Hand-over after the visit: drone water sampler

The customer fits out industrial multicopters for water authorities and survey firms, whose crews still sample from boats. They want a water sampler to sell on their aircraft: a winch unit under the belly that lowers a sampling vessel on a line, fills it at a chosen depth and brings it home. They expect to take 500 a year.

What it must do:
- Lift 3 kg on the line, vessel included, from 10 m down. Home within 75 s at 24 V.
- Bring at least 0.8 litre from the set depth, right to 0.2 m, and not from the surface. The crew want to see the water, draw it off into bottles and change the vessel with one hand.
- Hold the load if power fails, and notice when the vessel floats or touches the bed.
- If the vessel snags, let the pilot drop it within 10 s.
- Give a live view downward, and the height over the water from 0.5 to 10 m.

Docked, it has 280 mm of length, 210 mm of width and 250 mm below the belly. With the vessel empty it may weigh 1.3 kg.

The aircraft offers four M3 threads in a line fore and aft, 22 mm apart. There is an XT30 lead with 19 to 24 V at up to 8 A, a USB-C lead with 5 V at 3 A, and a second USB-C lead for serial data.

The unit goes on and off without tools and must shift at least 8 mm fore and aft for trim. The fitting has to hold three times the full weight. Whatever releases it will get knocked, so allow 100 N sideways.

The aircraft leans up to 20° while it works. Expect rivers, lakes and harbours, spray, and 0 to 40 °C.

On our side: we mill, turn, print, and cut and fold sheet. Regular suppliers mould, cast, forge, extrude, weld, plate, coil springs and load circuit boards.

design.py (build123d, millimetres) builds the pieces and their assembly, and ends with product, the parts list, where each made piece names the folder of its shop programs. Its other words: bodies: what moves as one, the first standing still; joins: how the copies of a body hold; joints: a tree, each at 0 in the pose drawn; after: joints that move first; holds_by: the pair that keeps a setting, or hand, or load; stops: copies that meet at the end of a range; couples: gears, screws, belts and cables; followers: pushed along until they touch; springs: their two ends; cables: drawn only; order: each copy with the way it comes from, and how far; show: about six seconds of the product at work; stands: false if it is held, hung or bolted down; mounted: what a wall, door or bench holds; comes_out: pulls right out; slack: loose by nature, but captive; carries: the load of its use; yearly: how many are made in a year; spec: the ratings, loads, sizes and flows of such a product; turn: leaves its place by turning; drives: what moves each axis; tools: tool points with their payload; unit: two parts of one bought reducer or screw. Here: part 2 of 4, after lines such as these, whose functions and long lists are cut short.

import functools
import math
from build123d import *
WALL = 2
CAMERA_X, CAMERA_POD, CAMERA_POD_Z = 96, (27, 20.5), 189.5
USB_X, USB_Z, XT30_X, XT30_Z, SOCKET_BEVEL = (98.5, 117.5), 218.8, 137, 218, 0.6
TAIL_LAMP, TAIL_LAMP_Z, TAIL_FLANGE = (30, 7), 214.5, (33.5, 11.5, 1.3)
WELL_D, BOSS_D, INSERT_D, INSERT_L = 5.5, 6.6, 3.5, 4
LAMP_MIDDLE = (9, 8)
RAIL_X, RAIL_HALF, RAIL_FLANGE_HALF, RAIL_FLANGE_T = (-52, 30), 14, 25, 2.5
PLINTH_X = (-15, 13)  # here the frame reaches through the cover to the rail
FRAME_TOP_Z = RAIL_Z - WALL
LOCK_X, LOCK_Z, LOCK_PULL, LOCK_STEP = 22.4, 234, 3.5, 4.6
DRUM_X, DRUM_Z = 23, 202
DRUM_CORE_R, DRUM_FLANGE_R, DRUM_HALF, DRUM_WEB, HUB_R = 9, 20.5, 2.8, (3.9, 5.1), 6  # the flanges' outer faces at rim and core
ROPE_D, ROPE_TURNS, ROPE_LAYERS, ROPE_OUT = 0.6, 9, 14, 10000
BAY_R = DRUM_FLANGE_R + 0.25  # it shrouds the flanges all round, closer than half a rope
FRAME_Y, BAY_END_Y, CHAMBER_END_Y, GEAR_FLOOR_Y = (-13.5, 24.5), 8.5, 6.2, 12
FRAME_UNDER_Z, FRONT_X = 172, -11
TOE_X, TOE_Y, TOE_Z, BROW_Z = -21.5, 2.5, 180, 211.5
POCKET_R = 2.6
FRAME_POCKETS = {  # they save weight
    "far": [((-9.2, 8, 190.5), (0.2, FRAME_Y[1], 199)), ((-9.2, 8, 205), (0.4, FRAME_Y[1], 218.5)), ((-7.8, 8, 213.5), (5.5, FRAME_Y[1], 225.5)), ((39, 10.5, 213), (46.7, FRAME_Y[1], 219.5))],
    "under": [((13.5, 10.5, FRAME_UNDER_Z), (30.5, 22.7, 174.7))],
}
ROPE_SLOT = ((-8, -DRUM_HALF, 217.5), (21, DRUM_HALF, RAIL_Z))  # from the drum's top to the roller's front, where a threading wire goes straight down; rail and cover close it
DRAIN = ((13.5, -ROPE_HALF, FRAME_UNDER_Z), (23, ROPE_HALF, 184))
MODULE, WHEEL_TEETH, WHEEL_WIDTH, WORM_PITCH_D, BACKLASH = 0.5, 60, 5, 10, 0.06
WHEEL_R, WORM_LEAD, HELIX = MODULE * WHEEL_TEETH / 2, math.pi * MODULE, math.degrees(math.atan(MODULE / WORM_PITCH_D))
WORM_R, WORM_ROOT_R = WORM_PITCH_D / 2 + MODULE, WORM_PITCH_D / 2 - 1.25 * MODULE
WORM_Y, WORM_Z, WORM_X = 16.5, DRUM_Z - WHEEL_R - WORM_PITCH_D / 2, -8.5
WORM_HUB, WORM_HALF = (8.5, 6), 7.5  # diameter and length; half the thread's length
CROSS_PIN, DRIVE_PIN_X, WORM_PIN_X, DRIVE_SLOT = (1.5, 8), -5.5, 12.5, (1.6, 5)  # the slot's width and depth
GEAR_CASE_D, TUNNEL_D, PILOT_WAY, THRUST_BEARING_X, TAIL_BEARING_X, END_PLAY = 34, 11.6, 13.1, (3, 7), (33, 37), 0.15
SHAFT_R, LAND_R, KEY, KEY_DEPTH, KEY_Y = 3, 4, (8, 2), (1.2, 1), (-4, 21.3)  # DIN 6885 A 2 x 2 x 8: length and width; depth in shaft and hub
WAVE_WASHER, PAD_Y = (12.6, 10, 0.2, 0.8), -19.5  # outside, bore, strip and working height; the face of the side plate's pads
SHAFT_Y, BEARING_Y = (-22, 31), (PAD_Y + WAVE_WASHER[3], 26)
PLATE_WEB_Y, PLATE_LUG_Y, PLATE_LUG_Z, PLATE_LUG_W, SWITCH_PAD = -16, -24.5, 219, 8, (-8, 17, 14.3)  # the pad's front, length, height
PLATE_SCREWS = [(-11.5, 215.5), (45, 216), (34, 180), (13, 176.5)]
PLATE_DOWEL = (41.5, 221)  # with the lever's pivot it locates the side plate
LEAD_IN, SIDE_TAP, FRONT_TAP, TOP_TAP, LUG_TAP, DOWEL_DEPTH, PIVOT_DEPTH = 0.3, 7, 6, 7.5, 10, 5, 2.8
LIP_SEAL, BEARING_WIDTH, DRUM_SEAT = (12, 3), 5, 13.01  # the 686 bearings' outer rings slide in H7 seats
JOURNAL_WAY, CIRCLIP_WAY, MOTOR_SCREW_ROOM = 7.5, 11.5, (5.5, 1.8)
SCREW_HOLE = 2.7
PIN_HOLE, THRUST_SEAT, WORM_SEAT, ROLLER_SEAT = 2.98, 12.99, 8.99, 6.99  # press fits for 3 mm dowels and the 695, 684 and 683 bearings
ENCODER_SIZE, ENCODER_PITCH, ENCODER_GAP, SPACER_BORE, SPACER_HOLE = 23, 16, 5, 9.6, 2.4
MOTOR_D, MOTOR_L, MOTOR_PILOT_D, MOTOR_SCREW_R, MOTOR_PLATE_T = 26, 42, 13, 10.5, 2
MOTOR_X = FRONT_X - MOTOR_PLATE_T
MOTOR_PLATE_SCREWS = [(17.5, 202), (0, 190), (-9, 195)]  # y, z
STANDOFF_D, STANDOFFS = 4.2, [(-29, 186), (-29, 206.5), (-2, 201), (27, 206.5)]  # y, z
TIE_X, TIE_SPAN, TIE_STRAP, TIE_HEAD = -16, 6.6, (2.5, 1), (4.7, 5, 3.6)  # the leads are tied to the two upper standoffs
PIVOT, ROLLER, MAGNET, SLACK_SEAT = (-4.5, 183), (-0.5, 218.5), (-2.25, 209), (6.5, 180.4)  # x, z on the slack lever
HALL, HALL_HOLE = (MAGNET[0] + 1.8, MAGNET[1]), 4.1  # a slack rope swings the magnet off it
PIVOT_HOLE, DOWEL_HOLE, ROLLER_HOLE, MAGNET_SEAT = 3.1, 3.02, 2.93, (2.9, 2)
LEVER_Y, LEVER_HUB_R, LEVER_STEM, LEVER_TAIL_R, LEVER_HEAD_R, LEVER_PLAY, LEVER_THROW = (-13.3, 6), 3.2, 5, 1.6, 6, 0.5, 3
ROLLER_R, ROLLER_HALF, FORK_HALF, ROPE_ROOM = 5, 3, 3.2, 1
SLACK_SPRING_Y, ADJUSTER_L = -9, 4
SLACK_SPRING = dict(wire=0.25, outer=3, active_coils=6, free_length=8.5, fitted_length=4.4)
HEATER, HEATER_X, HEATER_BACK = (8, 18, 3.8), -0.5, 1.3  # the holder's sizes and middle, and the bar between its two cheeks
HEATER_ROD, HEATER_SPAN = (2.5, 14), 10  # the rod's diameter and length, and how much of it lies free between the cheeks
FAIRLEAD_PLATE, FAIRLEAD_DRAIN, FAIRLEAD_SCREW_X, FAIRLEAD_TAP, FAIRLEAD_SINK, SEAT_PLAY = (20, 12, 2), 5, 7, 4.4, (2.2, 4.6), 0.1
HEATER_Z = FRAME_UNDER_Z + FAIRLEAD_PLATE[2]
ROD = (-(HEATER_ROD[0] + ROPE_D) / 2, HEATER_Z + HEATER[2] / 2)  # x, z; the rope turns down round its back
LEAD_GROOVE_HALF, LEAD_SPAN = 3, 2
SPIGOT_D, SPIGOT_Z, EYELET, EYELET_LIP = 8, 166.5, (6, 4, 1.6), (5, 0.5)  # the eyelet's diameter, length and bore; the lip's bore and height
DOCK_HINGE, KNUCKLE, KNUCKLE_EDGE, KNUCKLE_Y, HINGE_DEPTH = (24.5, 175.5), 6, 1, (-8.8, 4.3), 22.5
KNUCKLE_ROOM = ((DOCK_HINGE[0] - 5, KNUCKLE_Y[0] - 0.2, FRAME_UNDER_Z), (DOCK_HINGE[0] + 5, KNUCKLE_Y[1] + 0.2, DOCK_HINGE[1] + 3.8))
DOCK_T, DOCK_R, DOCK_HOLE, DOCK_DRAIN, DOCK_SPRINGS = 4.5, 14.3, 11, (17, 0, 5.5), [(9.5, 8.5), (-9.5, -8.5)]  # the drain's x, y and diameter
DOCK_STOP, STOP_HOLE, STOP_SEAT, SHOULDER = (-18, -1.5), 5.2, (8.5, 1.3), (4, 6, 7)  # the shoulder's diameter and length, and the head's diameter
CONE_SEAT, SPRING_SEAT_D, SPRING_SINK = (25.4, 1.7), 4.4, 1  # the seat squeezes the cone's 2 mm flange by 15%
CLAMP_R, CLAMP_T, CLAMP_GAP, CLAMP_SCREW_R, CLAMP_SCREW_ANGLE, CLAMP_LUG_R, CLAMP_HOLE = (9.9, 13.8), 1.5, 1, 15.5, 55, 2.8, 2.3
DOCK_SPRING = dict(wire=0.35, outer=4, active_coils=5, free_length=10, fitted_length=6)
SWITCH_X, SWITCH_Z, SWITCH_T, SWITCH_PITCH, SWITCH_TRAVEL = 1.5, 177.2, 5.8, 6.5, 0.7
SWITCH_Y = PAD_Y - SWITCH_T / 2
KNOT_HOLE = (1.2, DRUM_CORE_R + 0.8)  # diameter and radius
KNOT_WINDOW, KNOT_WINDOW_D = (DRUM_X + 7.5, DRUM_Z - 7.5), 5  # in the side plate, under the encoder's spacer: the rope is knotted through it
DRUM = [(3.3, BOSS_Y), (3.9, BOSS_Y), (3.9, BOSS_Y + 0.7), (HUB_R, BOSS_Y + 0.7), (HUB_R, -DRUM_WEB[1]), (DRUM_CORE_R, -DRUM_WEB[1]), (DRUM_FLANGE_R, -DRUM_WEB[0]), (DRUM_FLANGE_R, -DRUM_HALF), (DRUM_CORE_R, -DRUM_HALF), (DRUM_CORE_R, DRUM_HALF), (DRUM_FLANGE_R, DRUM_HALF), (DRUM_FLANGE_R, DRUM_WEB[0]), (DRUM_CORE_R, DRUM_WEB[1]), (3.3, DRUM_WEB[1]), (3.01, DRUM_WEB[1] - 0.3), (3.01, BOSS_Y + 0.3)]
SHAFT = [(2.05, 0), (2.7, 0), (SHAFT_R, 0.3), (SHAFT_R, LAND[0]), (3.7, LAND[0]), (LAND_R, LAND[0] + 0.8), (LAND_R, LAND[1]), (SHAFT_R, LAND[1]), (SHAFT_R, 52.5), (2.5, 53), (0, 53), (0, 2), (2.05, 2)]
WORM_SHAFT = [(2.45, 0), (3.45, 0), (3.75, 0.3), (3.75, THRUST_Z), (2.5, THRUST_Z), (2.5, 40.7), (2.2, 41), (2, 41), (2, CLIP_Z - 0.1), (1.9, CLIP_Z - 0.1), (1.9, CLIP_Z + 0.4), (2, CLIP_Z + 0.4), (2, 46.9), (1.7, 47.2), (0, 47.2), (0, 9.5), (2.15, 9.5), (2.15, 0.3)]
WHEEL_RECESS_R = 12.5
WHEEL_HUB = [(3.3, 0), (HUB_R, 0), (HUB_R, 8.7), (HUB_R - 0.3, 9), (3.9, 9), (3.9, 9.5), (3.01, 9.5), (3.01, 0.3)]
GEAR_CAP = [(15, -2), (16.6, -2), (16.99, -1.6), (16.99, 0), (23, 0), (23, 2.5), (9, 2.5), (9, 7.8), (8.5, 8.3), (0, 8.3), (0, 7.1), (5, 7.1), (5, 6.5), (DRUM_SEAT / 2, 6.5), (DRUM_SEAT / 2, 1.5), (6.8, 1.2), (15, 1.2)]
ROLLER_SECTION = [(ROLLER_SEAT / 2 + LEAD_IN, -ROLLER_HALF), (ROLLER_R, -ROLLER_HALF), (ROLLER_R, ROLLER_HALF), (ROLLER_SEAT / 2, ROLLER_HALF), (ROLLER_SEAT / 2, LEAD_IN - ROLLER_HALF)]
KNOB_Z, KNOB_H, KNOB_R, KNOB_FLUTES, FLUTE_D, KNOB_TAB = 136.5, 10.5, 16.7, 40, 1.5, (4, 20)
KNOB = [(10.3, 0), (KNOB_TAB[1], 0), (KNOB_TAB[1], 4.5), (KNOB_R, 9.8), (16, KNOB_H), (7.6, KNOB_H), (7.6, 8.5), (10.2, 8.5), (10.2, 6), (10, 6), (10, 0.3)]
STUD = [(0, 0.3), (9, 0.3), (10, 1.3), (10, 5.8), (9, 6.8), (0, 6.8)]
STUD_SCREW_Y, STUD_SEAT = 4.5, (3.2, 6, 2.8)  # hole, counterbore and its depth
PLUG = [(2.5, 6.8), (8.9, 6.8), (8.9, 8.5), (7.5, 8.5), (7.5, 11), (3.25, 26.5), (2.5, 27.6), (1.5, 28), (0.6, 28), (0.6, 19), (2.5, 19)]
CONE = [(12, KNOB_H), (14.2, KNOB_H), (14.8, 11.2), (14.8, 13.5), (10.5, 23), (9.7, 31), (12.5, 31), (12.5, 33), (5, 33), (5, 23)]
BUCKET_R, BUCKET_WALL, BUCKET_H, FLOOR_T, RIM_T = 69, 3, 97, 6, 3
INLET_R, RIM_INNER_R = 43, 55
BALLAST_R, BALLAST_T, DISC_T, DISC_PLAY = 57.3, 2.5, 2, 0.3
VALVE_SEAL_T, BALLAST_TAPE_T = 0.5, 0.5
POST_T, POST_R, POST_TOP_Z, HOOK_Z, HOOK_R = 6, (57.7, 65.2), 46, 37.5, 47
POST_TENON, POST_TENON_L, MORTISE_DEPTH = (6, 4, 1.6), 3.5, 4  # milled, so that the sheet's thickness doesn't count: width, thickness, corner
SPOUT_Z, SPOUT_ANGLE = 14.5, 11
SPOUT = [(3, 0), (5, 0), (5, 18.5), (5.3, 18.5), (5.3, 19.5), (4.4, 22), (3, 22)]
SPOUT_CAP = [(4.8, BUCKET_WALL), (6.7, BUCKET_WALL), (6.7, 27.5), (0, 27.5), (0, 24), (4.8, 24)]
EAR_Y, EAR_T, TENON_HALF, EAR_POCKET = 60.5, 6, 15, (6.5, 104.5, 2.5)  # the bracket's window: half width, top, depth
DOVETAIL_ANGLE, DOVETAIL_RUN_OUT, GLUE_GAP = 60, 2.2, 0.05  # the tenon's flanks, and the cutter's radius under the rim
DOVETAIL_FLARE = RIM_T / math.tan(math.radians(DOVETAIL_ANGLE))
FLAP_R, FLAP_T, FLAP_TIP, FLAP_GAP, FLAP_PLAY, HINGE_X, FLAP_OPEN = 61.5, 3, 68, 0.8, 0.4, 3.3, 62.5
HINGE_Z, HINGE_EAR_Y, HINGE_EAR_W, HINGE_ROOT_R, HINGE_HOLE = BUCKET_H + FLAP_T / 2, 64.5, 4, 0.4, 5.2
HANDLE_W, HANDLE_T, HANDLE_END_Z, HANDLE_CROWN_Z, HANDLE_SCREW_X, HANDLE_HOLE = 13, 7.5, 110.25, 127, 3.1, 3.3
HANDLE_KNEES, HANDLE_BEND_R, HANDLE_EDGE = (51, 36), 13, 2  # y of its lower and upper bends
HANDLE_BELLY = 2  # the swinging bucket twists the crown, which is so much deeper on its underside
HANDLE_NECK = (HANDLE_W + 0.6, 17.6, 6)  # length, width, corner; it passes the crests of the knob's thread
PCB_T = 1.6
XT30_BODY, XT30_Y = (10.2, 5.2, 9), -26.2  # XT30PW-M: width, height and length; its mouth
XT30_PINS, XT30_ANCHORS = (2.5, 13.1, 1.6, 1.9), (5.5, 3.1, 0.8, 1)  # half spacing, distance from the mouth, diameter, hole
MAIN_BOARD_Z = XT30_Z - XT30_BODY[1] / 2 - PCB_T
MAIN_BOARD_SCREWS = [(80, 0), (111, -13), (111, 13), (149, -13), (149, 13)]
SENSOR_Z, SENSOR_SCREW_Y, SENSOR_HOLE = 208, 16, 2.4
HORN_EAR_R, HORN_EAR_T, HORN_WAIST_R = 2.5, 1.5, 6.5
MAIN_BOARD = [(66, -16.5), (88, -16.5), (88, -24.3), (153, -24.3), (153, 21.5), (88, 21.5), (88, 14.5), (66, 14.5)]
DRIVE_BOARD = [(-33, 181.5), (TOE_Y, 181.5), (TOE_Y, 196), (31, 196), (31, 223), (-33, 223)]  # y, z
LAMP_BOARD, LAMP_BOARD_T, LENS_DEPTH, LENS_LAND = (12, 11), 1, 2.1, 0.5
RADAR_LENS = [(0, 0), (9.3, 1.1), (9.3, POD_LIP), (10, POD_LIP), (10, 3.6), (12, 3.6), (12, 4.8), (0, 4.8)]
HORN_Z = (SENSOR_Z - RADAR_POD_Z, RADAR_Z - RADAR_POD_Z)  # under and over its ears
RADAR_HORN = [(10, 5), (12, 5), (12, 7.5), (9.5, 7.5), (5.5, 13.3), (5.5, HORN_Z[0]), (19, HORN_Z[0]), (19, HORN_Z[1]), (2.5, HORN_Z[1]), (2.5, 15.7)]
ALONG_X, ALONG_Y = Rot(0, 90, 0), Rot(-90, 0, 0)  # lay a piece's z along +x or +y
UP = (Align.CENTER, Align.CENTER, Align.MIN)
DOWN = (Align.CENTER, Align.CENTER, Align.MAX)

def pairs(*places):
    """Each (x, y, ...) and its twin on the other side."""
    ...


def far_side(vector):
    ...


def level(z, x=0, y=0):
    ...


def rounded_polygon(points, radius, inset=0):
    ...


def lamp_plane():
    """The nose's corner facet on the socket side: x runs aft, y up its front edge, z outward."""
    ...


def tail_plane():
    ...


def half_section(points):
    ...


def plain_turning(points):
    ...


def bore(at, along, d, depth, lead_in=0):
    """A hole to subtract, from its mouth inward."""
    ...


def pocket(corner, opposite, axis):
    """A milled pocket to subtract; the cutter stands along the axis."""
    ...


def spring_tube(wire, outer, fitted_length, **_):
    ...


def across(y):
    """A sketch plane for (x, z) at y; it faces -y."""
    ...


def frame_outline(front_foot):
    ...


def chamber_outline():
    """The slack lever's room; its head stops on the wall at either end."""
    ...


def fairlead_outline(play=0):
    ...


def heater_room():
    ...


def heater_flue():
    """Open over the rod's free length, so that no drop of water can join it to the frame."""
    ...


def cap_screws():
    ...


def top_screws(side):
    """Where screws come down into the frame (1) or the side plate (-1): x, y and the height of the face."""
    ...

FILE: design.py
def make_frame():
    near, far = FRAME_Y
    inward, outward, up, down, aft = (0, 1, 0), (0, -1, 0), (0, 0, 1), (0, 0, -1), (1, 0, 0)
    with BuildPart() as frame:
        with BuildSketch(across(far)):
            Polygon(*frame_outline([(FRONT_X, FRAME_UNDER_Z)]), align=None)
        extrude(amount=far - near)
        with Locations((TOE_X, near, FRAME_UNDER_Z)):
            Box(FRONT_X - TOE_X, TOE_Y - near, TOE_Z - FRAME_UNDER_Z, align=Align.MIN)
        with BuildSketch(across(CHAMBER_END_Y)):
            add(chamber_outline())
        extrude(amount=CHAMBER_END_Y - near, mode=Mode.SUBTRACT)
        with BuildSketch(level(FRAME_UNDER_Z)):  # the fairlead's seat, and a groove for the heater's leads
            add(fairlead_outline(SEAT_PLAY))
            with Locations((ROD[0], 0)):
                Rectangle(2 * LEAD_GROOVE_HALF, far, align=(Align.CENTER, Align.MIN))
        extrude(amount=FAIRLEAD_PLATE[2], mode=Mode.SUBTRACT)
        gear_side = [
            bore((DRUM_X, far, DRUM_Z), outward, GEAR_CASE_D, far - GEAR_FLOOR_Y, LEAD_IN),
            bore((DRUM_X, GEAR_FLOOR_Y, DRUM_Z), outward, LIP_SEAL[0], GEAR_FLOOR_Y - BAY_END_Y, LEAD_IN),  # the lip seal is pressed in flush
            *(bore((x, far, z), outward, 2.5, SIDE_TAP) for x, z in cap_screws()),
        ]
        mouth = (FRONT_X, WORM_Y, WORM_Z)
        worm_way = [
            bore(mouth, aft, PILOT_WAY, THRUST_BEARING_X[0] - FRONT_X, LEAD_IN),
            bore(mouth, aft, THRUST_SEAT, THRUST_BEARING_X[1] - FRONT_X),  # its floor takes the worm's thrust
            bore(mouth, aft, TUNNEL_D, TAIL_BEARING_X[0] - 1 - FRONT_X),
            bore(mouth, aft, JOURNAL_WAY, 50),
            bore((TAIL_BEARING_X[1], WORM_Y, WORM_Z), (-1, 0, 0), WORM_SEAT, TAIL_BEARING_X[1] - TAIL_BEARING_X[0], LEAD_IN),
            bore((TAIL_BEARING_X[1], WORM_Y, WORM_Z), aft, CIRCLIP_WAY, 15),
            bore((FRONT_X, WORM_Y - MOTOR_SCREW_R, WORM_Z), aft, *MOTOR_SCREW_ROOM),
            *(bore((FRONT_X, y, z), aft, 2.5, FRONT_TAP) for y, z in MOTOR_PLATE_SCREWS),
        ]
        plate_side = [
            bore((DRUM_X, near, DRUM_Z), inward, 2 * BAY_R, BAY_END_Y - near, LEAD_IN),  # the drum's wet bay
            *(bore((x, near, z), inward, 2.5, SIDE_TAP) for x, z in PLATE_SCREWS),
            *(bore((x, near, z), inward, d, depth, LEAD_IN) for (x, z), d, depth in ((PLATE_DOWEL, PIN_HOLE, DOWEL_DEPTH), (DOCK_HINGE, PIVOT_HOLE, HINGE_DEPTH))),
            bore((PIVOT[0], CHAMBER_END_Y, PIVOT[1]), inward, DOWEL_HOLE, PIVOT_DEPTH),
        ]
        underside = [
            bore((*DOCK_STOP, FRAME_UNDER_Z), up, 3, TOE_Z - FRAME_UNDER_Z),
            bore((SLACK_SEAT[0], SLACK_SPRING_Y, FRAME_UNDER_Z), up, 4, SLACK_SEAT[1] - FRAME_UNDER_Z),  # the slack spring and its adjuster
            *(bore((x, 0, HEATER_Z), up, 2, FAIRLEAD_TAP) for x in (-FAIRLEAD_SCREW_X, FAIRLEAD_SCREW_X)),
            *(bore((x, y, FRAME_UNDER_Z), up, SPRING_SEAT_D, DOCK_SPRING["fitted_length"] - SPRING_SINK) for x, y in DOCK_SPRINGS),
        ]
        top = [bore(at, down, 3, TOP_TAP) for at in top_screws(1)]
        add([*gear_side, *worm_way, *plate_side, *underside, *top], mode=Mode.SUBTRACT)
        add([pocket(*box, Axis.Z) for box in (ROPE_SLOT, DRAIN, KNUCKLE_ROOM, heater_room(), heater_flue())], mode=Mode.SUBTRACT)
        add([pocket(*box, Axis.Y if side == "far" else Axis.Z) for side, boxes in FRAME_POCKETS.items() for box in boxes], mode=Mode.SUBTRACT)
    return frame.part


def encoder_screws():
    half = ENCODER_PITCH / 2
    return [(DRUM_X + half, DRUM_Z + half), (DRUM_X - half, DRUM_Z - half)]


def switch_screws():
    return [(SWITCH_X + side * SWITCH_PITCH / 2, SWITCH_Z) for side in (-1, 1)]


def plate_pin_holes():
    return [(PIVOT, PIN_HOLE), (PLATE_DOWEL, DOWEL_HOLE), (DOCK_HINGE, PIVOT_HOLE)]


def make_side_plate():
    """It slides off the drum's bearing, which stays on its shaft."""
    near, inward = FRAME_Y[0], (0, 1, 0)
    with BuildPart() as plate:
        with BuildSketch(across(near)) as outline:
            Polygon(*frame_outline([(FRONT_X, FRAME_UNDER_Z)]), align=None)
            fillet(outline.vertices().filter_by(lambda v: (round(v.X), round(v.Y, 1)) in ((FRONT_X, BROW_Z), (PLINTH_X[1], FRAME_TOP_Z))), 1.6)
        extrude(amount=near - PLATE_WEB_Y)
        with BuildSketch(across(near)):  # lugs that take the screws from above
            with Locations(*((x, PLATE_LUG_Z) for x, *_ in top_screws(-1))):
                Rectangle(PLATE_LUG_W, 10, align=(Align.CENTER, Align.MIN))
            add(outline.sketch_local, mode=Mode.INTERSECT)
        extrude(amount=near - PLATE_LUG_Y)
        with BuildSketch(across(near)):  # pads for bearing, encoder, dock switch and pivot pin
            with Locations((DRUM_X, DRUM_Z)):
                RectangleRounded(ENCODER_SIZE, ENCODER_SIZE - 1.5, 3)
            with Locations((SWITCH_PAD[0], FRAME_UNDER_Z)):
                Rectangle(*SWITCH_PAD[1:], align=Align.MIN)
        extrude(amount=near - PAD_Y)
        through = [(KNOT_WINDOW, KNOT_WINDOW_D), (HALL, HALL_HOLE), *plate_pin_holes(), *((at, SCREW_HOLE) for at in PLATE_SCREWS), *((at, 2) for at in encoder_screws() + switch_screws())]
        add([bore((x, PLATE_LUG_Y, z), inward, d, 12) for (x, z), d in through], mode=Mode.SUBTRACT)
        add(bore((DRUM_X, near, DRUM_Z), (0, -1, 0), DRUM_SEAT, near - PAD_Y, LEAD_IN), mode=Mode.SUBTRACT)
        add([bore((x, near, z), (0, -1, 0), d, 1, LEAD_IN) for (x, z), d in plate_pin_holes()], mode=Mode.SUBTRACT)
        add([bore(at, (0, 0, -1), 3, LUG_TAP) for at in top_screws(-1)], mode=Mode.SUBTRACT)
    return plate.part


def make_gear_cap():
    with BuildPart() as cap:
        revolve(half_section(GEAR_CAP), Axis.Z)
        with Locations(*((x - DRUM_X, DRUM_Z - z) for x, z in cap_screws())):
            Hole(SCREW_HOLE / 2)
    return cap.part


def make_motor_plate():
    """Drawn flat as (y, z) about the worm's axis."""
    corners = [(-33, TOE_Z + 0.5), (TOE_Y + 0.5, TOE_Z + 0.5), (TOE_Y + 0.5, FRAME_UNDER_Z + 1), (31.5, FRAME_UNDER_Z + 1), (31.5, BROW_Z - 1.2), (-33, BROW_Z - 1.2)]
    with BuildPart() as plate:
        with BuildSketch() as flat:
            Polygon(*corners, align=None)
            fillet(flat.vertices(), 1)
            with Locations((WORM_Y, WORM_Z)):
                Circle(MOTOR_PILOT_D / 2 + 0.15, mode=Mode.SUBTRACT)
            with Locations(*MOTOR_PLATE_SCREWS, (WORM_Y - MOTOR_SCREW_R, WORM_Z), (WORM_Y + MOTOR_SCREW_R, WORM_Z)):
                Circle(1.4, mode=Mode.SUBTRACT)
            with Locations(*STANDOFFS):
                Circle(STANDOFF_D / 2, mode=Mode.SUBTRACT)
        extrude(Pos(-WORM_Y, -WORM_Z) * flat.sketch, MOTOR_PLATE_T)
    return plate.part


def make_worm_shaft():
    """It runs in two bearings of its own. The pin in the motor's shaft floats in its slot, and hands on torque but no thrust."""
    with BuildPart() as shaft:
        revolve(half_section(WORM_SHAFT), Axis.Z)
        Box(10, *DRIVE_SLOT, align=UP, mode=Mode.SUBTRACT)
        add(bore((-5, 0, WORM_PIN_X - WORM_X), (1, 0, 0), CROSS_PIN[0], 10), mode=Mode.SUBTRACT)
    return shaft.part


def key_planes():
    """The floors of the drum's and the wheel's key seats, on the shaft."""
    return [Plane((SHAFT_R - KEY_DEPTH[0], 0, y - SHAFT_Y[0]), x_dir=(0, 0, 1), z_dir=(1, 0, 0)) for y in KEY_Y]


def key_outline():
    with BuildSketch() as outline:
        SlotOverall(*KEY)
    return outline.sketch


def hub_keyway():
    """To subtract, right through a hub."""
    return Pos(0, -KEY[1] / 2, -20) * Solid.make_box(SHAFT_R + KEY_DEPTH[1], KEY[1], 40)


def make_drum_shaft():
    """Its land carries the lip seal and places drum and wheel; the two bearings, pressed on k5 seats, hold them against it."""
    with BuildPart() as shaft:
        revolve(half_section(SHAFT), Axis.Z)
        with BuildSketch(*key_planes()):
            add(key_outline())
        extrude(amount=KEY[1], mode=Mode.SUBTRACT)
    return shaft.part


def make_drum():
    with BuildPart() as drum:
        revolve(half_section(DRUM), Axis.Z)
        add(hub_keyway(), mode=Mode.SUBTRACT)
        add(bore((0, KNOT_HOLE[1], 0), (0, 0, -1), KNOT_HOLE[0], 6), mode=Mode.SUBTRACT)  # the rope is knotted on the flange's open side
    return drum.part


def on_lever(point):
    return Vector(point[0] - PIVOT[0], point[1] - PIVOT[1])


def rope_lean():
    """Degrees by which the rope runs aft from the roller down to the heater's rod, and so the wrap that presses it on the rod."""
    reach = ROLLER_R + HEATER_ROD[0] / 2 + ROPE_D
    return math.degrees(math.atan2(ROD[0] - ROLLER[0], ROLLER[1] - ROD[1]) + math.asin(reach / math.dist(ROLLER, ROD)))


def lever_fork():
    """Where the two cuts of the fork lie: the roller's room is above the first's x axis, the rope's before the second's y axis."""
    roller = Pos(on_lever(ROLLER))
    return roller * Pos(0, -ROLLER_R - LEVER_PLAY), roller * Rot(0, 0, rope_lean()) * Pos(ROPE_ROOM - ROLLER_R - ROPE_D / 2, 0)


def make_slack_lever():
    """Origin on its pivot, in the rope's plane; x and y lie along the product's x and z."""
    roller, magnet, seat = map(on_lever, (ROLLER, MAGNET, SLACK_SEAT))
    tail = seat + (LEVER_PLAY, LEVER_TAIL_R)
    with BuildPart() as lever:
        with BuildSketch(level(-LEVER_Y[1])):
            Circle(LEVER_HUB_R)
            with Locations(roller):
                Circle(LEVER_HEAD_R)
            with Locations((magnet.X, 0)):
                Rectangle(LEVER_STEM, roller.Y, align=(Align.CENTER, Align.MIN))
            SlotCenterPoint((tail.X / 2, tail.Y), tail, 2 * LEVER_TAIL_R)
            offset(amount=3.1)
            offset(amount=-3.1)  # blends every hollow
        extrude(amount=LEVER_Y[1] - LEVER_Y[0])
        for cut, align in zip(lever_fork(), ((Align.CENTER, Align.MIN), (Align.MAX, Align.CENTER))):
            with Locations(cut):
                Box(20, 90, 2 * FORK_HALF, align=(*align, Align.CENTER), mode=Mode.SUBTRACT)
        Hole(PIVOT_HOLE / 2)
        with Locations(roller):
            Hole(ROLLER_HOLE / 2)
        add(bore((magnet.X, magnet.Y, -LEVER_Y[0]), (0, 0, -1), *MAGNET_SEAT), mode=Mode.SUBTRACT)
    return lever.part


def make_slack_spring():
    return spring_tube(**SLACK_SPRING)


def make_dock_spring():
    return spring_tube(**DOCK_SPRING)


def make_roller():
    return plain_turning(ROLLER_SECTION)


def make_encoder_spacer():
    """It also shuts the knot's window, and backs the wave washer that keeps the shaft against the gear cap's ledge."""
    with BuildPart() as spacer:
        with BuildSketch():
            RectangleRounded(ENCODER_SIZE + 1, ENCODER_SIZE + 1, 3)
            Circle(SPACER_BORE / 2, mode=Mode.SUBTRACT)
            with Locations(*((x - DRUM_X, z - DRUM_Z) for x, z in encoder_screws())):
                Circle(SPACER_HOLE / 2, mode=Mode.SUBTRACT)
        extrude(amount=ENCODER_GAP)
    return spacer.part


def make_fairlead():
    """Origin on its top, on the rope. It holds the heater in its pocket, and the eyelet under it as the rope's last guide."""
    length, thick = HEATER_Z - SPIGOT_Z, FAIRLEAD_PLATE[2]
    with BuildPart() as fairlead:
        extrude(fairlead_outline(), -thick)
        Cylinder(SPIGOT_D / 2, length, align=DOWN)
        CounterBoreHole(EYELET_LIP[0] / 2, (EYELET[0] + SEAT_PLAY) / 2, length - EYELET_LIP[1])
        Box(FAIRLEAD_DRAIN, FAIRLEAD_PLATE[1], length - EYELET_LIP[1] - EYELET[1], align=DOWN, mode=Mode.SUBTRACT)  # what the eyelet wipes off the rope runs out both ways
        with Locations(*(Location((x, 0, -thick), (180, 0, 0)) for x in (-FAIRLEAD_SCREW_X, FAIRLEAD_SCREW_X))):
            CounterSinkHole(FAIRLEAD_SINK[0] / 2, FAIRLEAD_SINK[1] / 2, thick, 90)
    return fairlead.part


def clamp_screws():
    """The two of one half clamp."""
    x, y, _ = Vector(CLAMP_SCREW_R, 0).rotate(Axis.Z, CLAMP_SCREW_ANGLE)
    return [(x, y), (-x, y)]

def make_dock_carrier():
    """Origin on its top, on the rope. It swings on a hinge, which a bucket that arrives askew can't wedge, and comes off to bare the slack adjuster and the heater."""
    hinge = Vector(DOCK_HINGE[0], sum(KNUCKLE_Y) / 2, DOCK_HINGE[1] - FRAME_UNDER_Z)
    width = KNUCKLE_Y[1] - KNUCKLE_Y[0]
    with BuildPart() as carrier:
        with BuildSketch():
            Circle(DOCK_R)
            with Locations((hinge.X / 2, hinge.Y)):
                RectangleRounded(hinge.X + KNUCKLE, width, 2)
            with Locations(*pairs(*clamp_screws())):
                Circle(CLAMP_LUG_R)
            SlotCenterPoint((DOCK_STOP[0] / 2, DOCK_STOP[1]), DOCK_STOP, STOP_SEAT[0] + 2)
            SlotCenterPoint((0, SWITCH_Y / 2), (0, SWITCH_Y), 7)
            offset(amount=1.6)
            offset(amount=-1.6)  # blends every hollow
        extrude(amount=-DOCK_T)
        with BuildSketch(level(0, hinge.X, hinge.Y)):
            RectangleRounded(KNUCKLE, width, 2)
        extrude(amount=hinge.Z + KNUCKLE / 2)
        chamfer(carrier.edges().group_by(Axis.Z)[-1], KNUCKLE_EDGE)
        add(bore(hinge - (0, width / 2, 0), (0, 1, 0), DOWEL_HOLE, width), mode=Mode.SUBTRACT)
        add(bore((hinge.X, hinge.Y, -DOCK_T), (0, 0, 1), 3, DOCK_T + hinge.Z), mode=Mode.SUBTRACT)  # the pin's set screw
        with Locations(Location((0, 0, -DOCK_T), (180, 0, 0))):
            CounterBoreHole(DOCK_HOLE / 2, CONE_SEAT[0] / 2, CONE_SEAT[1])
        with Locations(Location((*DOCK_STOP, -DOCK_T), (180, 0, 0))):
            CounterBoreHole(STOP_HOLE / 2, STOP_SEAT[0] / 2, STOP_SEAT[1])
        with Locations(DOCK_DRAIN[:2]):
            Hole(DOCK_DRAIN[2] / 2)
        with Locations(*pairs(*clamp_screws())):
            Hole(1)
        with Locations(*DOCK_SPRINGS):
            Cylinder(SPRING_SEAT_D / 2, SPRING_SINK, align=DOWN, mode=Mode.SUBTRACT)
    return carrier.part


def make_cone_clamp():
    """One of two halves under the cone's flange."""
    with BuildPart() as clamp:
        with BuildSketch():
            Circle(CLAMP_R[1])
            Circle(CLAMP_R[0], mode=Mode.SUBTRACT)
            with Locations((0, CLAMP_GAP / 2)):
                Rectangle(3 * CLAMP_R[1], 2 * CLAMP_R[1], align=(Align.CENTER, Align.MIN), mode=Mode.INTERSECT)
            with Locations(*clamp_screws()):
                Circle(CLAMP_LUG_R)
                Circle(CLAMP_HOLE / 2, mode=Mode.SUBTRACT)
        extrude(amount=CLAMP_T)
    return clamp.part


def make_radar_lens():
    with BuildPart() as lens:
        with BuildSketch(Plane.XZ):
            with BuildLine():
                TangentArc(*RADAR_LENS[:2], tangent=(1, 0))
                Polyline(*RADAR_LENS[1:], RADAR_LENS[0])
            make_face()
        revolve(axis=Axis.Z)
    return lens.part


def horn_ears():
    with BuildSketch() as outline:
        Circle(HORN_WAIST_R)
        SlotCenterToCenter(2 * SENSOR_SCREW_Y, 2 * HORN_EAR_R, rotation=90)
        fillet(outline.vertices().filter_by(lambda v: abs(v.Y) < HORN_WAIST_R), 4)
    return outline.sketch


def make_radar_horn():
    """Its ears are screwed to the shell's posts, and the radar lies flat on them. Its mouth keeps the lens in its seat."""
    with BuildPart() as horn:
        revolve(half_section(RADAR_HORN), Axis.Z)
        with BuildSketch(level(HORN_Z[0])):
            Circle(RADAR_HORN[6][0] + 1)
            add(horn_ears(), mode=Mode.SUBTRACT)
            with Locations(*pairs((0, SENSOR_SCREW_Y))):
                Circle(SENSOR_HOLE / 2)
        extrude(amount=HORN_EAR_T, mode=Mode.SUBTRACT)
    return horn.part


def bare_board(corners, holes, d, thickness=PCB_T):
    with BuildPart() as board:
        with BuildSketch():
            add(rounded_polygon(corners, 1))
            for at in holes:
                with Locations(at):
                    Circle(d / 2, mode=Mode.SUBTRACT)
        extrude(amount=thickness)
    return board.part


def make_main_board():
    with BuildPart() as board:
        add(bare_board(MAIN_BOARD, MAIN_BOARD_SCREWS, 2.4))
        for half, back, _, hole in (XT30_PINS, XT30_ANCHORS):
            with Locations((XT30_X, XT30_Y + back)), GridLocations(2 * half, 0, 2, 1):
                Hole(hole / 2)
    return board.part


def on_drive_board(points):
    return [(-y, z - DRUM_Z) for y, z in points]


def make_drive_board():
    return bare_board(on_drive_board(DRIVE_BOARD)[::-1], on_drive_board(STANDOFFS), 3.2)


def make_lamp_board():
    x, y = (size / 2 for size in LAMP_BOARD)
    return bare_board([(-x, -y), (x, -y), (x, y), (-x, y)], [], 0, LAMP_BOARD_T)


# ======== Dock and coupling; z counts from the knob's underside


def make_dock_cone():
    with BuildPart() as cone:
        with BuildSketch(Plane.XZ) as section:
            Polygon(*CONE, align=None)
            fillet(section.vertices().filter_by(lambda v: abs(v.Y - CONE[4][1]) < 0.01), 12)
        revolve(axis=Axis.Z)
    return cone.part


def make_plug():
    return plain_turning(PLUG)


def flute_places():
    """The flutes leave a place free for each of the two finger tabs."""
    steps = [k + 0.5 for k in range(KNOB_FLUTES) if k % (KNOB_FLUTES // 2) not in (0, KNOB_FLUTES // 2 - 1)]
    return [(KNOB_R * math.sin(a := 2 * math.pi * k / KNOB_FLUTES), KNOB_R * math.cos(a)) for k in steps]


def knob_outline():
    with BuildSketch() as outline:
        Circle(KNOB_R)
        Rectangle(KNOB_TAB[0], 2 * KNOB_TAB[1] + 2)
        fillet(outline.vertices().filter_by(lambda v: abs(v.Y) < KNOB_R), 1.6)
    return outline.sketch


def make_knob():
    with BuildPart() as knob:
        revolve(half_section(KNOB), Axis.Z)  # M20 x 1.5 inside
        extrude(knob_outline(), KNOB_H, mode=Mode.INTERSECT)
        with Locations(*flute_places()):
            Cylinder(FLUTE_D / 2, KNOB_H, align=UP, mode=Mode.SUBTRACT)
    return knob.part


def make_stud():
    with BuildPart() as stud:
        revolve(half_section(STUD), Axis.Z)  # M20 x 1.5
        with Locations(*pairs((0, STUD_SCREW_Y, STUD[-1][1]))):
            CounterBoreHole(STUD_SEAT[0] / 2, STUD_SEAT[1] / 2, STUD_SEAT[2])
    return stud.part


# ======== Bucket


def flat_ring(outer, inner, thickness):
    with BuildPart() as ring:
        with BuildSketch():
            Circle(outer)
            Circle(inner, mode=Mode.SUBTRACT)
        extrude(amount=thickness)
    return ring.part


def mortises():
    width, thickness, corner = POST_TENON
    with BuildSketch() as outlines:
        with PolarLocations(sum(POST_R) / 2, 3):
            RectangleRounded(width + 2 * GLUE_GAP, thickness + 2 * GLUE_GAP, corner)
    return outlines.sketch


def make_bucket_floor():
    """The posts' mortises are blind, so the sample can't leak past them."""
    with BuildPart() as floor:
        add(flat_ring(BUCKET_R, INLET_R, FLOOR_T))
        extrude(level(FLOOR_T) * mortises(), -MORTISE_DEPTH, mode=Mode.SUBTRACT)
    return floor.part


def make_bucket_wall():
    with BuildPart() as wall:
        add(flat_ring(BUCKET_R, BUCKET_R - BUCKET_WALL, BUCKET_H - RIM_T - FLOOR_T))
        add(bore((BUCKET_R + 1, 0, SPOUT_Z - FLOOR_T), (-1, 0, 0), 2 * SPOUT[1][0] + 0.1, 8), mode=Mode.SUBTRACT)
    return wall.part


def rim_outline():
    with BuildSketch() as outline:
        Circle(BUCKET_R)
        Circle(RIM_INNER_R, mode=Mode.SUBTRACT)
        with Locations(*pairs((0, EAR_Y + EAR_T))):
            Rectangle(2 * (TENON_HALF + GLUE_GAP), 2 * EAR_T, mode=Mode.SUBTRACT)
    return outline.sketch


def make_bucket_rim():
    with BuildPart() as rim:
        extrude(rim_outline(), RIM_T)
        foot = TENON_HALF + GLUE_GAP + DOVETAIL_FLARE
        for side in (-1, 1):  # a dovetail hangs it on each bracket
            with BuildSketch(across(side * EAR_Y)):
                Trapezoid(2 * foot, RIM_T, DOVETAIL_ANGLE, align=(Align.CENTER, Align.MIN))
            extrude(amount=-side * 2 * EAR_T, mode=Mode.SUBTRACT)
        with Locations(*pairs(*((side * (foot - DOVETAIL_RUN_OUT), EAR_Y) for side in (-1, 1)))):
            Cone(DOVETAIL_RUN_OUT, DOVETAIL_RUN_OUT - DOVETAIL_FLARE, RIM_T, align=UP, mode=Mode.SUBTRACT)
        with Locations(*pairs((0, EAR_Y, RIM_T))):
            Box(2 * EAR_POCKET[0], 16, RIM_T / 2, align=DOWN, mode=Mode.SUBTRACT)  # the flaps' heels dip in here
    return rim.part


def make_ballast_ring():
    """Its ground top is the valve's seat."""
    return flat_ring(BALLAST_R, INLET_R, BALLAST_T)


def make_ballast_tape():
    """Closed-cell acrylic foam that sticks on both faces. It seals the steel ring to the floor, and gives as the two grow apart in heat and cold"""
    return flat_ring(BALLAST_R, INLET_R, BALLAST_TAPE_T)


def make_valve_disc():
    with BuildPart() as disc:
        Cylinder(POST_R[0] - DISC_PLAY, DISC_T, align=UP)
    return disc.part


def make_valve_seal():
    """Only its inner margin is bonded under the disc: the sample's weight lays the rest on the seat, round any grain of silt"""
    return flat_ring(BALLAST_R, INLET_R, VALVE_SEAL_T)


def post_outline(foot):
    """Drawn flat as (radius, height)."""
    inner, outer = POST_R
    with BuildSketch() as flat:
        Polygon((inner, foot), (outer, foot), (outer, POST_TOP_Z), (HOOK_R, POST_TOP_Z), (HOOK_R, HOOK_Z), (inner, HOOK_Z), align=None)
        fillet(flat.vertices().group_by(Axis.X)[-1].sort_by(Axis.Y)[-1], 10)
    return flat.sketch


def make_hooked_post():
    """Its shoulder stands it upright on the floor, and its tenon places it between disc and wall."""
    with BuildPart() as post:
        extrude(post_outline(FLOOR_T), POST_T)
        with BuildSketch(across(FLOOR_T)), Locations((sum(POST_R) / 2, POST_T / 2)):
            RectangleRounded(*POST_TENON)
        extrude(amount=POST_TENON_L)
    return post.part


def make_spout():
    return plain_turning(SPOUT)


def make_spout_cap():
    with BuildPart() as cap:
        with BuildSketch(Plane.XZ) as section:
            Polygon(*SPOUT_CAP, align=None)
            fillet(section.vertices().group_by(Axis.Y)[-1].sort_by(Axis.X)[-1], 4.5)
            fillet(section.vertices().filter_by(lambda v: (round(v.X, 1), round(v.Y, 1)) == SPOUT_CAP[-1]), 2)
        revolve(axis=Axis.Z)
    return cap.part


def bracket_outline():
    """Heights count from the top of the rim."""
    with BuildSketch() as outline:
        side = [(TENON_HALF + DOVETAIL_FLARE, -RIM_T), (TENON_HALF, 0), (20.2, 0), (20.2, 9.3), (14.3, 9.3), (11, 18)]
        Polygon(*side, *((-x, y) for x, y in side[::-1]), align=None)
        fillet(outline.vertices().group_by(Axis.Y)[-1], 9.5)
        fillet(outline.vertices().filter_by(lambda v: abs(v.X) > 20 and v.Y > 9), 5.5)
    return outline.sketch


def make_handle_bracket():
    """z runs from its outer face inward."""
    half, top, depth = EAR_POCKET
    with BuildPart() as bracket:
        extrude(bracket_outline(), EAR_T)
        with BuildSketch(level(0, 0, top - BUCKET_H - 10)):
            RectangleRounded(2 * half, 20, 1.6)
        extrude(amount=depth, mode=Mode.SUBTRACT)
        with Locations(*((side * HINGE_X, FLAP_T / 2) for side in (-1, 1))):
            Hole(HINGE_HOLE / 2)
        with Locations(*((side * HANDLE_SCREW_X, HANDLE_END_Z - BUCKET_H) for side in (-1, 1))):
            Hole(HANDLE_HOLE / 2)
    return bracket.part


def flap_outline():
    with BuildSketch() as outline:
        Circle(FLAP_R)
        with Locations((FLAP_GAP, 0)):
            Rectangle(FLAP_TIP, 2 * (EAR_Y - FLAP_PLAY), align=(Align.MIN, Align.CENTER), mode=Mode.INTERSECT)
        Polygon((FLAP_R - 4, -12), (FLAP_TIP + 1.5, 0), (FLAP_R - 4, 12), align=None)  # a tab to lift it by
        fillet(outline.vertices().group_by(Axis.X)[-1], 4)
        fillet(outline.vertices().filter_by(lambda v: FLAP_R - 3 < v.X < FLAP_R), 15)
        with Locations((HINGE_X, 0)):
            Rectangle(HINGE_EAR_W, 2 * HINGE_EAR_Y)  # its two ears turn in the brackets
        fillet(outline.vertices().filter_by(lambda v: abs(abs(v.X - HINGE_X) - HINGE_EAR_W / 2) < 0.01), HINGE_ROOT_R)
    return outline.sketch


def make_flap():
    with BuildPart() as flap:
        extrude(flap_outline(), FLAP_T)
    return flap.part


def handle_edge(beside, sag=0):
    """One edge of the arch, so far above its middle line: the corners from end to end, and the radii of its four bends."""
    (low, high), crown = HANDLE_KNEES, HANDLE_CROWN_Z - HANDLE_END_Z
    slope = math.atan2(crown, low - high)
    shift = beside * math.tan(slope / 2)
    half = [(EAR_Y, beside), (low + shift, beside), (high + shift + sag / math.tan(slope), crown + beside - sag)]
    radii = [HANDLE_BEND_R - beside, HANDLE_BEND_R + beside]
    return [*half, *((-y, z) for y, z in half[::-1])], radii + radii[::-1]


def make_handle():
    """Origin on the rope, level with the screws in its ends."""
    crown, neck = HANDLE_CROWN_Z - HANDLE_END_Z, KNOB_Z + STUD[0][1] - HANDLE_END_Z
    with BuildPart() as handle:
        with BuildSketch(Plane.YZ):
            with BuildLine():
                for corners, radii in (handle_edge(HANDLE_T / 2), handle_edge(-HANDLE_T / 2, HANDLE_BELLY)):
                    FilletPolyline(*corners, radius=radii)
                for y in (-EAR_Y, EAR_Y):
                    Line((y, -HANDLE_T / 2), (y, HANDLE_T / 2))
            make_face()
        extrude(amount=HANDLE_W / 2, both=True)
        fillet(handle.edges().filter_by(Plane.YZ).filter_by(Axis.Z, reverse=True), HANDLE_EDGE)
        with BuildSketch(level(crown)):
            RectangleRounded(*HANDLE_NECK)
        extrude(amount=neck - crown)
        add([bore((x, side * EAR_Y, 0), (0, -side, 0), 2.3, 8) for x in (-HANDLE_SCREW_X, HANDLE_SCREW_X) for side in (-1, 1)], mode=Mode.SUBTRACT)
        add([bore((0, side * STUD_SCREW_Y, neck), (0, 0, -1), 2.3, 11) for side in (-1, 1)], mode=Mode.SUBTRACT)
    return handle.part


# ======== Bought parts


def make_screw(d, length, head_d, head_h, style="cap"):
    """Origin under the head, shank toward -z; a countersunk one's on its top."""
    with BuildPart() as screw:
        if style == "sunk":
            revolve(half_section([(0, 0), (head_d / 2, 0), (d / 2, -head_h), (d / 2, 0.3 - length), (d / 2 - 0.3, -length), (0, -length)]), Axis.Z)
        else:
            point = (0.8 * d, 0.1 * d) if style == "tapping" else (0.12 * d, 0.38 * d)
            revolve(half_section([(0, head_h), (head_d / 2, head_h), (head_d / 2, 0), (d / 2, 0), (d / 2, point[0] - length), (point[1], -length), (0, -length)]), Axis.Z)
            fillet(screw.edges().group_by(Axis.Z)[-1], head_h * (0.1 if style == "cap" else 0.7))
        with BuildSketch(level(0 if style == "sunk" else head_h)):
            if style == "tapping":
                Rectangle(0.9 * d, 0.2 * d)
                Rectangle(0.2 * d, 0.9 * d)
            else:
                RegularPolygon(d * (0.4 if style == "cap" else 0.32), 6, major_radius=False)
        extrude(amount=-0.55 * head_h, mode=Mode.SUBTRACT)
    return screw.part


def make_set_screw(d, length):
    with BuildPart() as screw:
        Cylinder(d / 2, length, align=DOWN)
        chamfer(screw.edges().group_by(Axis.Z)[0], 0.12 * d)
        with BuildSketch():
            RegularPolygon(d / 4, 6, major_radius=False)
        extrude(amount=-0.39 * length, mode=Mode.SUBTRACT)
    return screw.part


def make_shoulder_screw(d, length, head):
    with BuildPart() as screw:
        revolve(half_section([(0, -7), (1.2, -7), (1.5, -6.7), (1.5, -1.5), (1.1, -1.5), (1.1, 0), (d / 2, 0), (d / 2, length), (head / 2, length), (head / 2, length + 3), (0, length + 3)]), Axis.Z)
        with BuildSketch(level(length + 3)):
            RegularPolygon(1, 6, major_radius=False)
        extrude(amount=-1.5, mode=Mode.SUBTRACT)
    return screw.part


def make_pin(d, length):
    with BuildPart() as pin:
        Cylinder(d / 2, length, align=UP)
        chamfer(pin.edges().filter_by(GeomType.CIRCLE), min(d, length) / 10)
    return pin.part


def make_insert(d, length):
    with BuildPart() as insert:
        Cylinder(d / 2 + 0.5, length, align=DOWN)
        Hole(d / 2)
    return insert.part


def make_bearing_ring(bore_d, outside, width, inner):
    between = bore_d / 2 + 0.16 * (outside - bore_d)
    return flat_ring(between, bore_d / 2, width) if inner else flat_ring(outside / 2, between + 0.05, width)


def make_circlip(groove, thickness, lug, width):
    """DIN 471, as it sits in its groove."""
    with BuildPart() as clip:
        with BuildSketch():
            with Locations((0, 0.2 * width)):
                Circle(groove / 2 + 0.8 * width)
            with Locations((0, -0.3 * groove)):
                Rectangle(groove + 0.6, groove, align=(Align.CENTER, Align.MAX))
            Circle(groove / 2 + lug, mode=Mode.INTERSECT)
            Circle(groove / 2, mode=Mode.SUBTRACT)
            Rectangle(groove / 4, 2 * groove, align=(Align.CENTER, Align.MAX), mode=Mode.SUBTRACT)
            with Locations(*((side * groove / 3, -groove / 2 - lug / 3) for side in (-1, 1))):
                Circle(lug / 4.5, mode=Mode.SUBTRACT)
        extrude(amount=thickness)
    return clip.part


def make_o_ring(bore_d, cord):
    with BuildPart() as ring:
        Torus((bore_d + cord) / 2, cord / 2)
    return ring.part


def make_lip_seal():
    outer, width = LIP_SEAL[0] / 2, LIP_SEAL[1]
    return plain_turning([(outer, 0), (outer, width), (5.2, width), (5.2, 0.9), (4.8, 0.9), (4.4, 2.7), (LAND_R, 2.7), (LAND_R, 2.1), (4.4, 0)])


def make_key():
    with BuildPart() as key:
        extrude(key_outline(), KEY[1])
        chamfer(key.edges().filter_by(Plane.XY), 0.2)
    return key.part


def make_wave_washer():
    """Three waves, drawn at their working height; free, they stand 1.2 high."""
    outside, inside, strip, height = WAVE_WASHER
    wave, turns = (height - strip) / 2, [math.radians(angle) for angle in range(0, 360, 10)]
    rims = [Edge.make_spline([(d / 2 * math.cos(a), d / 2 * math.sin(a), wave + wave * math.cos(3 * a)) for a in turns], periodic=True) for d in (inside, outside)]
    with BuildPart() as washer:
        extrude(Face.make_surface_from_curves(*rims), strip, dir=(0, 0, 1))
    return washer.part


def make_eyelet():
    with BuildPart() as eyelet:
        add(flat_ring(EYELET[0] / 2, EYELET[2] / 2, EYELET[1]))
        fillet(eyelet.edges().filter_by(GeomType.CIRCLE).sort_by(SortBy.RADIUS)[:2], 1.4)
    return eyelet.part


def make_cable_tie():
    """Drawn shut round a standoff, on the origin, and the leads beside it."""
    width, thickness = TIE_STRAP
    with BuildPart() as tie:
        with BuildSketch(Plane.YZ):
            with Locations((TIE_SPAN / 2, 0)):
                SlotCenterToCenter(TIE_SPAN, STANDOFF_D + 2 * thickness)
                SlotCenterToCenter(TIE_SPAN, STANDOFF_D, mode=Mode.SUBTRACT)
        extrude(amount=width / 2, both=True)
        with Locations((0, TIE_SPAN / 2, STANDOFF_D / 2)):
            Box(*TIE_HEAD, align=UP)
    return tie.part


def make_motor():
    """The front lies on z = 0; the shaft points to +z."""
    with BuildPart() as motor:
        Cylinder(MOTOR_D / 2, MOTOR_L - 6, align=DOWN)
        Cylinder(MOTOR_D / 2 - 0.3, MOTOR_L, align=DOWN)  # brush cap
        chamfer(motor.edges().group_by(Axis.Z)[0], 0.8)
        Cylinder(MOTOR_PILOT_D / 2, 3.5, align=UP)
        Cylinder(2.02, 16, mode=Mode.SUBTRACT)
        with Locations(*pairs((0, MOTOR_SCREW_R))):
            Cylinder(1.25, 5, align=DOWN, mode=Mode.SUBTRACT)
        with Locations(*pairs((0, 8, -MOTOR_L))):
            Box(2.8, 0.5, 3, align=DOWN)  # terminals
    return motor.part


def make_motor_shaft():
    with BuildPart() as shaft:
        with Locations((0, 0, -7.9)):
            Cylinder(2, 20.9, align=UP)
        add(bore((-2, 0, DRIVE_PIN_X - MOTOR_X), (1, 0, 0), CROSS_PIN[0], 4), mode=Mode.SUBTRACT)
    return shaft.part


def make_worm():
    """Origin amid its thread. One start, right hand, hardened and ground; its lead angle of 2.9 degrees holds the load without power."""
    slope, (hub_d, hub_l) = math.tan(math.radians(20)), WORM_HUB
    first, half = -5 * WORM_LEAD, WORM_LEAD / 4 - 1.25 * MODULE * slope
    wide = half + (WORM_R + 0.1 - WORM_ROOT_R) * slope
    section = half_section([(WORM_ROOT_R, first - half), (WORM_R + 0.1, first - wide), (WORM_R + 0.1, first + wide), (WORM_ROOT_R, first + half)])
    turn = sweep(section, Helix(WORM_LEAD, WORM_LEAD, WORM_ROOT_R, (0, 0, first)), is_frenet=True)
    with BuildPart() as worm:
        Cylinder(WORM_R, 2 * WORM_HALF)
        for k in range(-1, 11):
            add(Pos(0, 0, k * WORM_LEAD) * turn, mode=Mode.SUBTRACT)
        with Locations((0, 0, -WORM_HALF)):
            Cylinder(hub_d / 2, hub_l, align=DOWN)
        Hole(WORM_SHAFT[4][0] + 0.005)
        add(bore((-hub_d / 2, 0, WORM_PIN_X - DRUM_X), (1, 0, 0), CROSS_PIN[0], hub_d), mode=Mode.SUBTRACT)
    return worm.part


def wheel_outline():
    pressure = math.radians(20)
    base, radii = WHEEL_R * math.cos(pressure), (WHEEL_R - 1.25 * MODULE, WHEEL_R, WHEEL_R + 1.5 * MODULE)
    involute = lambda r: math.tan(a := math.acos(base / r)) - a
    half = lambda r: math.pi / 2 / WHEEL_TEETH - BACKLASH / 2 / WHEEL_R + involute(WHEEL_R) - involute(r)
    flanks = []
    for k in range(WHEEL_TEETH):
        for side, run in ((-1, radii), (1, radii[::-1])):
            flanks.append([Vector(r, 0).rotate(Axis.Z, math.degrees(2 * math.pi * (k + 0.5) / WHEEL_TEETH + side * half(r))) for r in run])
    edges = [edge for a, b in zip(flanks, flanks[1:] + flanks[:1]) for edge in (Edge.make_three_point_arc(*a), Edge.make_line(a[-1], b[0]))]
    return Face(Wire(edges))


def make_worm_wheel():
    # Its throated rim is hobbed to match the worm, and touches it along a line; the flanks are drawn as helical ones
    twist = math.degrees(WHEEL_WIDTH * math.tan(math.radians(HELIX)) / WHEEL_R)
    with BuildPart() as wheel:
        add(Solid.extrude_linear_with_rotation(Pos(0, 0, -WHEEL_WIDTH / 2) * Rot(0, 0, -twist / 2) * wheel_outline(), (0, 0, 0), (0, 0, WHEEL_WIDTH), twist))
        Torus(DRUM_Z - WORM_Z, WORM_PITCH_D / 2 - MODULE, mode=Mode.SUBTRACT)
        Cylinder(HUB_R - 1, WHEEL_WIDTH, mode=Mode.SUBTRACT)
        Cylinder(WHEEL_RECESS_R, WHEEL_WIDTH / 2, align=DOWN, mode=Mode.SUBTRACT)
        revolve(half_section(WHEEL_HUB), Axis.Z)
        add(hub_keyway(), mode=Mode.SUBTRACT)
    return wheel.part


def make_encoder():
    """Its chip, on the underside, faces the magnet."""
    with BuildPart() as module:
        with BuildSketch():
            RectangleRounded(ENCODER_SIZE, ENCODER_SIZE, 2)
            with GridLocations(ENCODER_PITCH, ENCODER_PITCH, 2, 2):
                Circle(1.1, mode=Mode.SUBTRACT)
        extrude(amount=PCB_T)
        Box(4.9, 6, 1.75, align=DOWN)
        with Locations((-9, 0, PCB_T)):
            Box(4.3, 6, 3, align=UP)  # socket
    return module.part


def make_switch_case():
    with BuildPart() as case:
        with Locations((0, 1.75)):
            Box(12.8, 6.5, SWITCH_T, align=UP)
        chamfer(case.edges().filter_by(Axis.Z), 0.4)
        with GridLocations(SWITCH_PITCH, 0, 2, 1):
            Hole(1)
        add(bore((-SWITCH_X, 5, SWITCH_T / 2), (0, -1, 0), 1.7, 2.2), mode=Mode.SUBTRACT)
        with Locations(*((x, -3.25, SWITCH_T / 2) for x in (-5.08, 0, 5.08))):
            Box(0.5, 3.5, 1.2)  # terminals
    return case.part


def make_heater_holder():
    """Origin on its underside, on the rope. It is open to the front, and grips only the rod's two cold ends."""
    with BuildPart() as holder:
        with BuildSketch(level(0, HEATER_X)):
            RectangleRounded(*HEATER[:2], POCKET_R)
            with Locations((-HEATER_BACK, 0)):
                Rectangle(HEATER[0], HEATER_SPAN, mode=Mode.SUBTRACT)
        extrude(amount=HEATER[2])
        add(make_heater_coil(), mode=Mode.SUBTRACT)
    return holder.part


def make_heater_coil():
    """The winding is fired into the middle 5 mm of a polished alumina rod, on which the rope runs; the leads and their crimps are sleeved."""
    (d, length), height, low = HEATER_ROD, ROD[1] - HEATER_Z, -FAIRLEAD_PLATE[2] / 2
    with BuildPart() as coil:
        add(bore((ROD[0], -length / 2, height), (0, 1, 0), d, length))
        for side in (-1, 1):
            with BuildLine(Plane.YZ.offset(x := ROD[0] + side * LEAD_SPAN / 2)) as leg:
                FilletPolyline((length / 2, height), (length / 2 + 1.2, height), (length / 2 + 1.2, low), (HEATER[1] / 2 + 1, low), radius=0.5)
            with BuildSketch(Plane((x, length / 2, height), z_dir=(0, 1, 0))):
                Circle(0.2)
            sweep(path=leg.wire())
            add(bore((x, HEATER[1] / 2 + 1, low), (0, 1, 0), 1.6, 4))
    return coil.part


def sensor_board(length):
    with BuildPart() as board:
        with BuildSketch():
            RectangleRounded(length, 2 * SENSOR_SCREW_Y + 5, 2)
            with Locations(*pairs((0, SENSOR_SCREW_Y))):
                Circle(SENSOR_HOLE / 2, mode=Mode.SUBTRACT)
        extrude(amount=PCB_T)
        with Locations((0, -4, PCB_T)):
            Box(10, 10, 1.2, align=UP)  # processor
        with Locations((0, 8, PCB_T)):
            Box(4, 8, 1.6, align=UP)  # socket
    return board.part


def make_camera():
    """An M12 fisheye in its holder under the sensor board. Its head slides in the O-ring, and its flange stands clear of the shell."""
    front = CAMERA_POD_Z - SENSOR_Z
    with BuildPart() as camera:
        add(sensor_board(18))
        revolve(half_section([(0, 0), (7.5, 0), (7.5, -8), (6, -8), (6, front + 5), (8.4, front + 5), (8.4, front + 3.8), (7, front + 3.8), (7, front), (6.3, front), (6.3, front + 0.4), (5.7, front + 0.4), (5.7, front), (5, front), (5, front + 1), (0, front + 1)]), Axis.Z)
    return camera.part


def make_camera_glass():
    with BuildPart() as glass:
        with BuildSketch(Plane.XZ):
            with BuildLine():
                TangentArc((0, -1.2), (5, 0), tangent=(1, 0))
                Polyline((5, 0), (5, 1), (0, 1), (0, -1.2))
            make_face()
        revolve(axis=Axis.Z)
    return glass.part


def make_usb_socket():
    """USB Type-C receptacle of the raised kind; its mouth, 8.34 x 2.56, lies on z = 0 and faces +z."""
    with BuildPart() as socket:
        with BuildSketch():
            RectangleRounded(8.94, 3.2, 1.3)
        extrude(amount=-8.7)
        with Locations((0, 0, -8.7)):
            Box(8.6, USB_Z - MAIN_BOARD_Z - PCB_T, 6, align=(Align.CENTER, Align.MAX, Align.MIN))  # its foot on the board
        with BuildSketch():
            RectangleRounded(8.34, 2.56, 1.1)
            Rectangle(6.69, 0.7, mode=Mode.SUBTRACT)
        extrude(amount=-6.2, mode=Mode.SUBTRACT)
    return socket.part


def make_power_socket():
    """XT30PW-M: two bent pins and two anchors go through the board. The mouth lies on z = 0 and faces +z; its chamfered side is minus."""
    (width, height, length), (half, back, d, _), (anchor_x, anchor_back, anchor_d, _) = XT30_BODY, XT30_PINS, XT30_ANCHORS
    leg = height / 2 + PCB_T + 1.2
    with BuildPart() as socket:
        with BuildSketch():
            RectangleRounded(width, height, 0.7)
        extrude(amount=-length)
        with Locations((0, 0, -anchor_back)):
            Box(2 * anchor_x + 1, height / 2, 2, align=(Align.CENTER, Align.MAX, Align.CENTER))
        with BuildSketch():
            Polygon((4.5, -2), (4.5, 2), (-3.3, 2), (-4.5, 0.8), (-4.5, -0.8), (-3.3, -2), align=None)
        extrude(amount=-6, mode=Mode.SUBTRACT)
        for side in (-1, 1):
            add([bore((side * half, 0, -1), (0, 0, -1), 2, back + 0.2), bore((side * half, 0, -back), (0, -1, 0), d, leg)])
            add(bore((side * anchor_x, 0, -anchor_back), (0, -1, 0), anchor_d, leg))
    return socket.part


# ======== Assembly

OUTWARD, FORWARD, UPSIDE_DOWN = Rot(90, 0, 0), Rot(0, -90, 0), Rot(180, 0, 0)  # lay a piece's z along -y, -x or -z
AT_LOCK = Pos(LOCK_X, -RAIL_HALF, LOCK_Z) * OUTWARD
AT_KNOB = Pos(0, 0, KNOB_Z)
AT_SHAFT = Pos(DRUM_X, SHAFT_Y[0], DRUM_Z) * ALONG_Y
AT_SPOUT = Rot(0, 0, SPOUT_ANGLE) * Pos(BUCKET_R - BUCKET_WALL, 0, SPOUT_Z) * ALONG_X
BOTH_WAYS = [Rot(0, 0, 0), Rot(0, 0, 180)]
NEAR_LAMP = lamp_plane()
FAR_LAMP = Plane(far_side(NEAR_LAMP.origin), x_dir=-far_side(NEAR_LAMP.x_dir), z_dir=far_side(NEAR_LAMP.z_dir))
AT_LAMP_BOARDS = [
    NEAR_LAMP.location * Pos(*LAMP_MIDDLE, -LENS_DEPTH - LAMP_BOARD_T),
    FAR_LAMP.location * Pos(-LAMP_MIDDLE[0], LAMP_MIDDLE[1], -LENS_DEPTH - LAMP_BOARD_T),
    tail_plane().location * Pos(0, 0, -WALL - TAIL_FLANGE[2] - LAMP_BOARD_T),
]


def on_axis(y, point=(DRUM_X, DRUM_Z)):
    return Pos(point[0], y, point[1])


def on_worm(x):
    return Pos(x, WORM_Y, WORM_Z) * ALONG_X


if __name__ == "__main__":
    cover_screw, rail_screw, stay_screw = make_screw(2.5, 6, 4.5, 2.5), make_screw(3, 8, 6.7, 1.86, "sunk"), make_screw(3, 6, 5.7, 1.65, "button")
    short_screw, plate_screw = make_screw(2.5, 6, 4.7, 1.4, "button"), make_screw(2.5, 8, 4.7, 1.4, "button")

    board_screw, radar_screw, handle_screw = make_screw(2.2, 6.5, 4.2, 1.8, "tapping"), make_screw(2.2, 8, 4.2, 1.8, "tapping"), make_screw(2.9, 13, 5.5, 2.4, "tapping")
    encoder_screw, switch_screw = make_screw(2, 12, 3.8, 2), make_screw(2, 10, 3.8, 2)
    heater_screw, clamp_screw = make_screw(2, 5, 4.5, 1.24, "sunk"), make_screw(2, 5, 4, 1.6, "button")
    shell_insert, cover_insert, key, cross_pin = make_insert(2.5, INSERT_L), make_insert(3, INSERT_L), make_key(), make_pin(*CROSS_PIN)
    inner_ring, outer_ring = make_bearing_ring(6, 13, 5, True), make_bearing_ring(6, 13, 5, False)
    small_inner_ring, small_outer_ring = make_bearing_ring(3, 7, 3, True), make_bearing_ring(3, 7, 3, False)
    lamp_board, usb_socket, dock_spring, standoff = make_lamp_board(), make_usb_socket(), make_dock_spring(), flat_ring(STANDOFF_D / 2, 1.5, 8)
    post, flap, handle_bracket, cone_clamp = make_hooked_post(), make_flap(), make_handle_bracket(), make_cone_clamp()
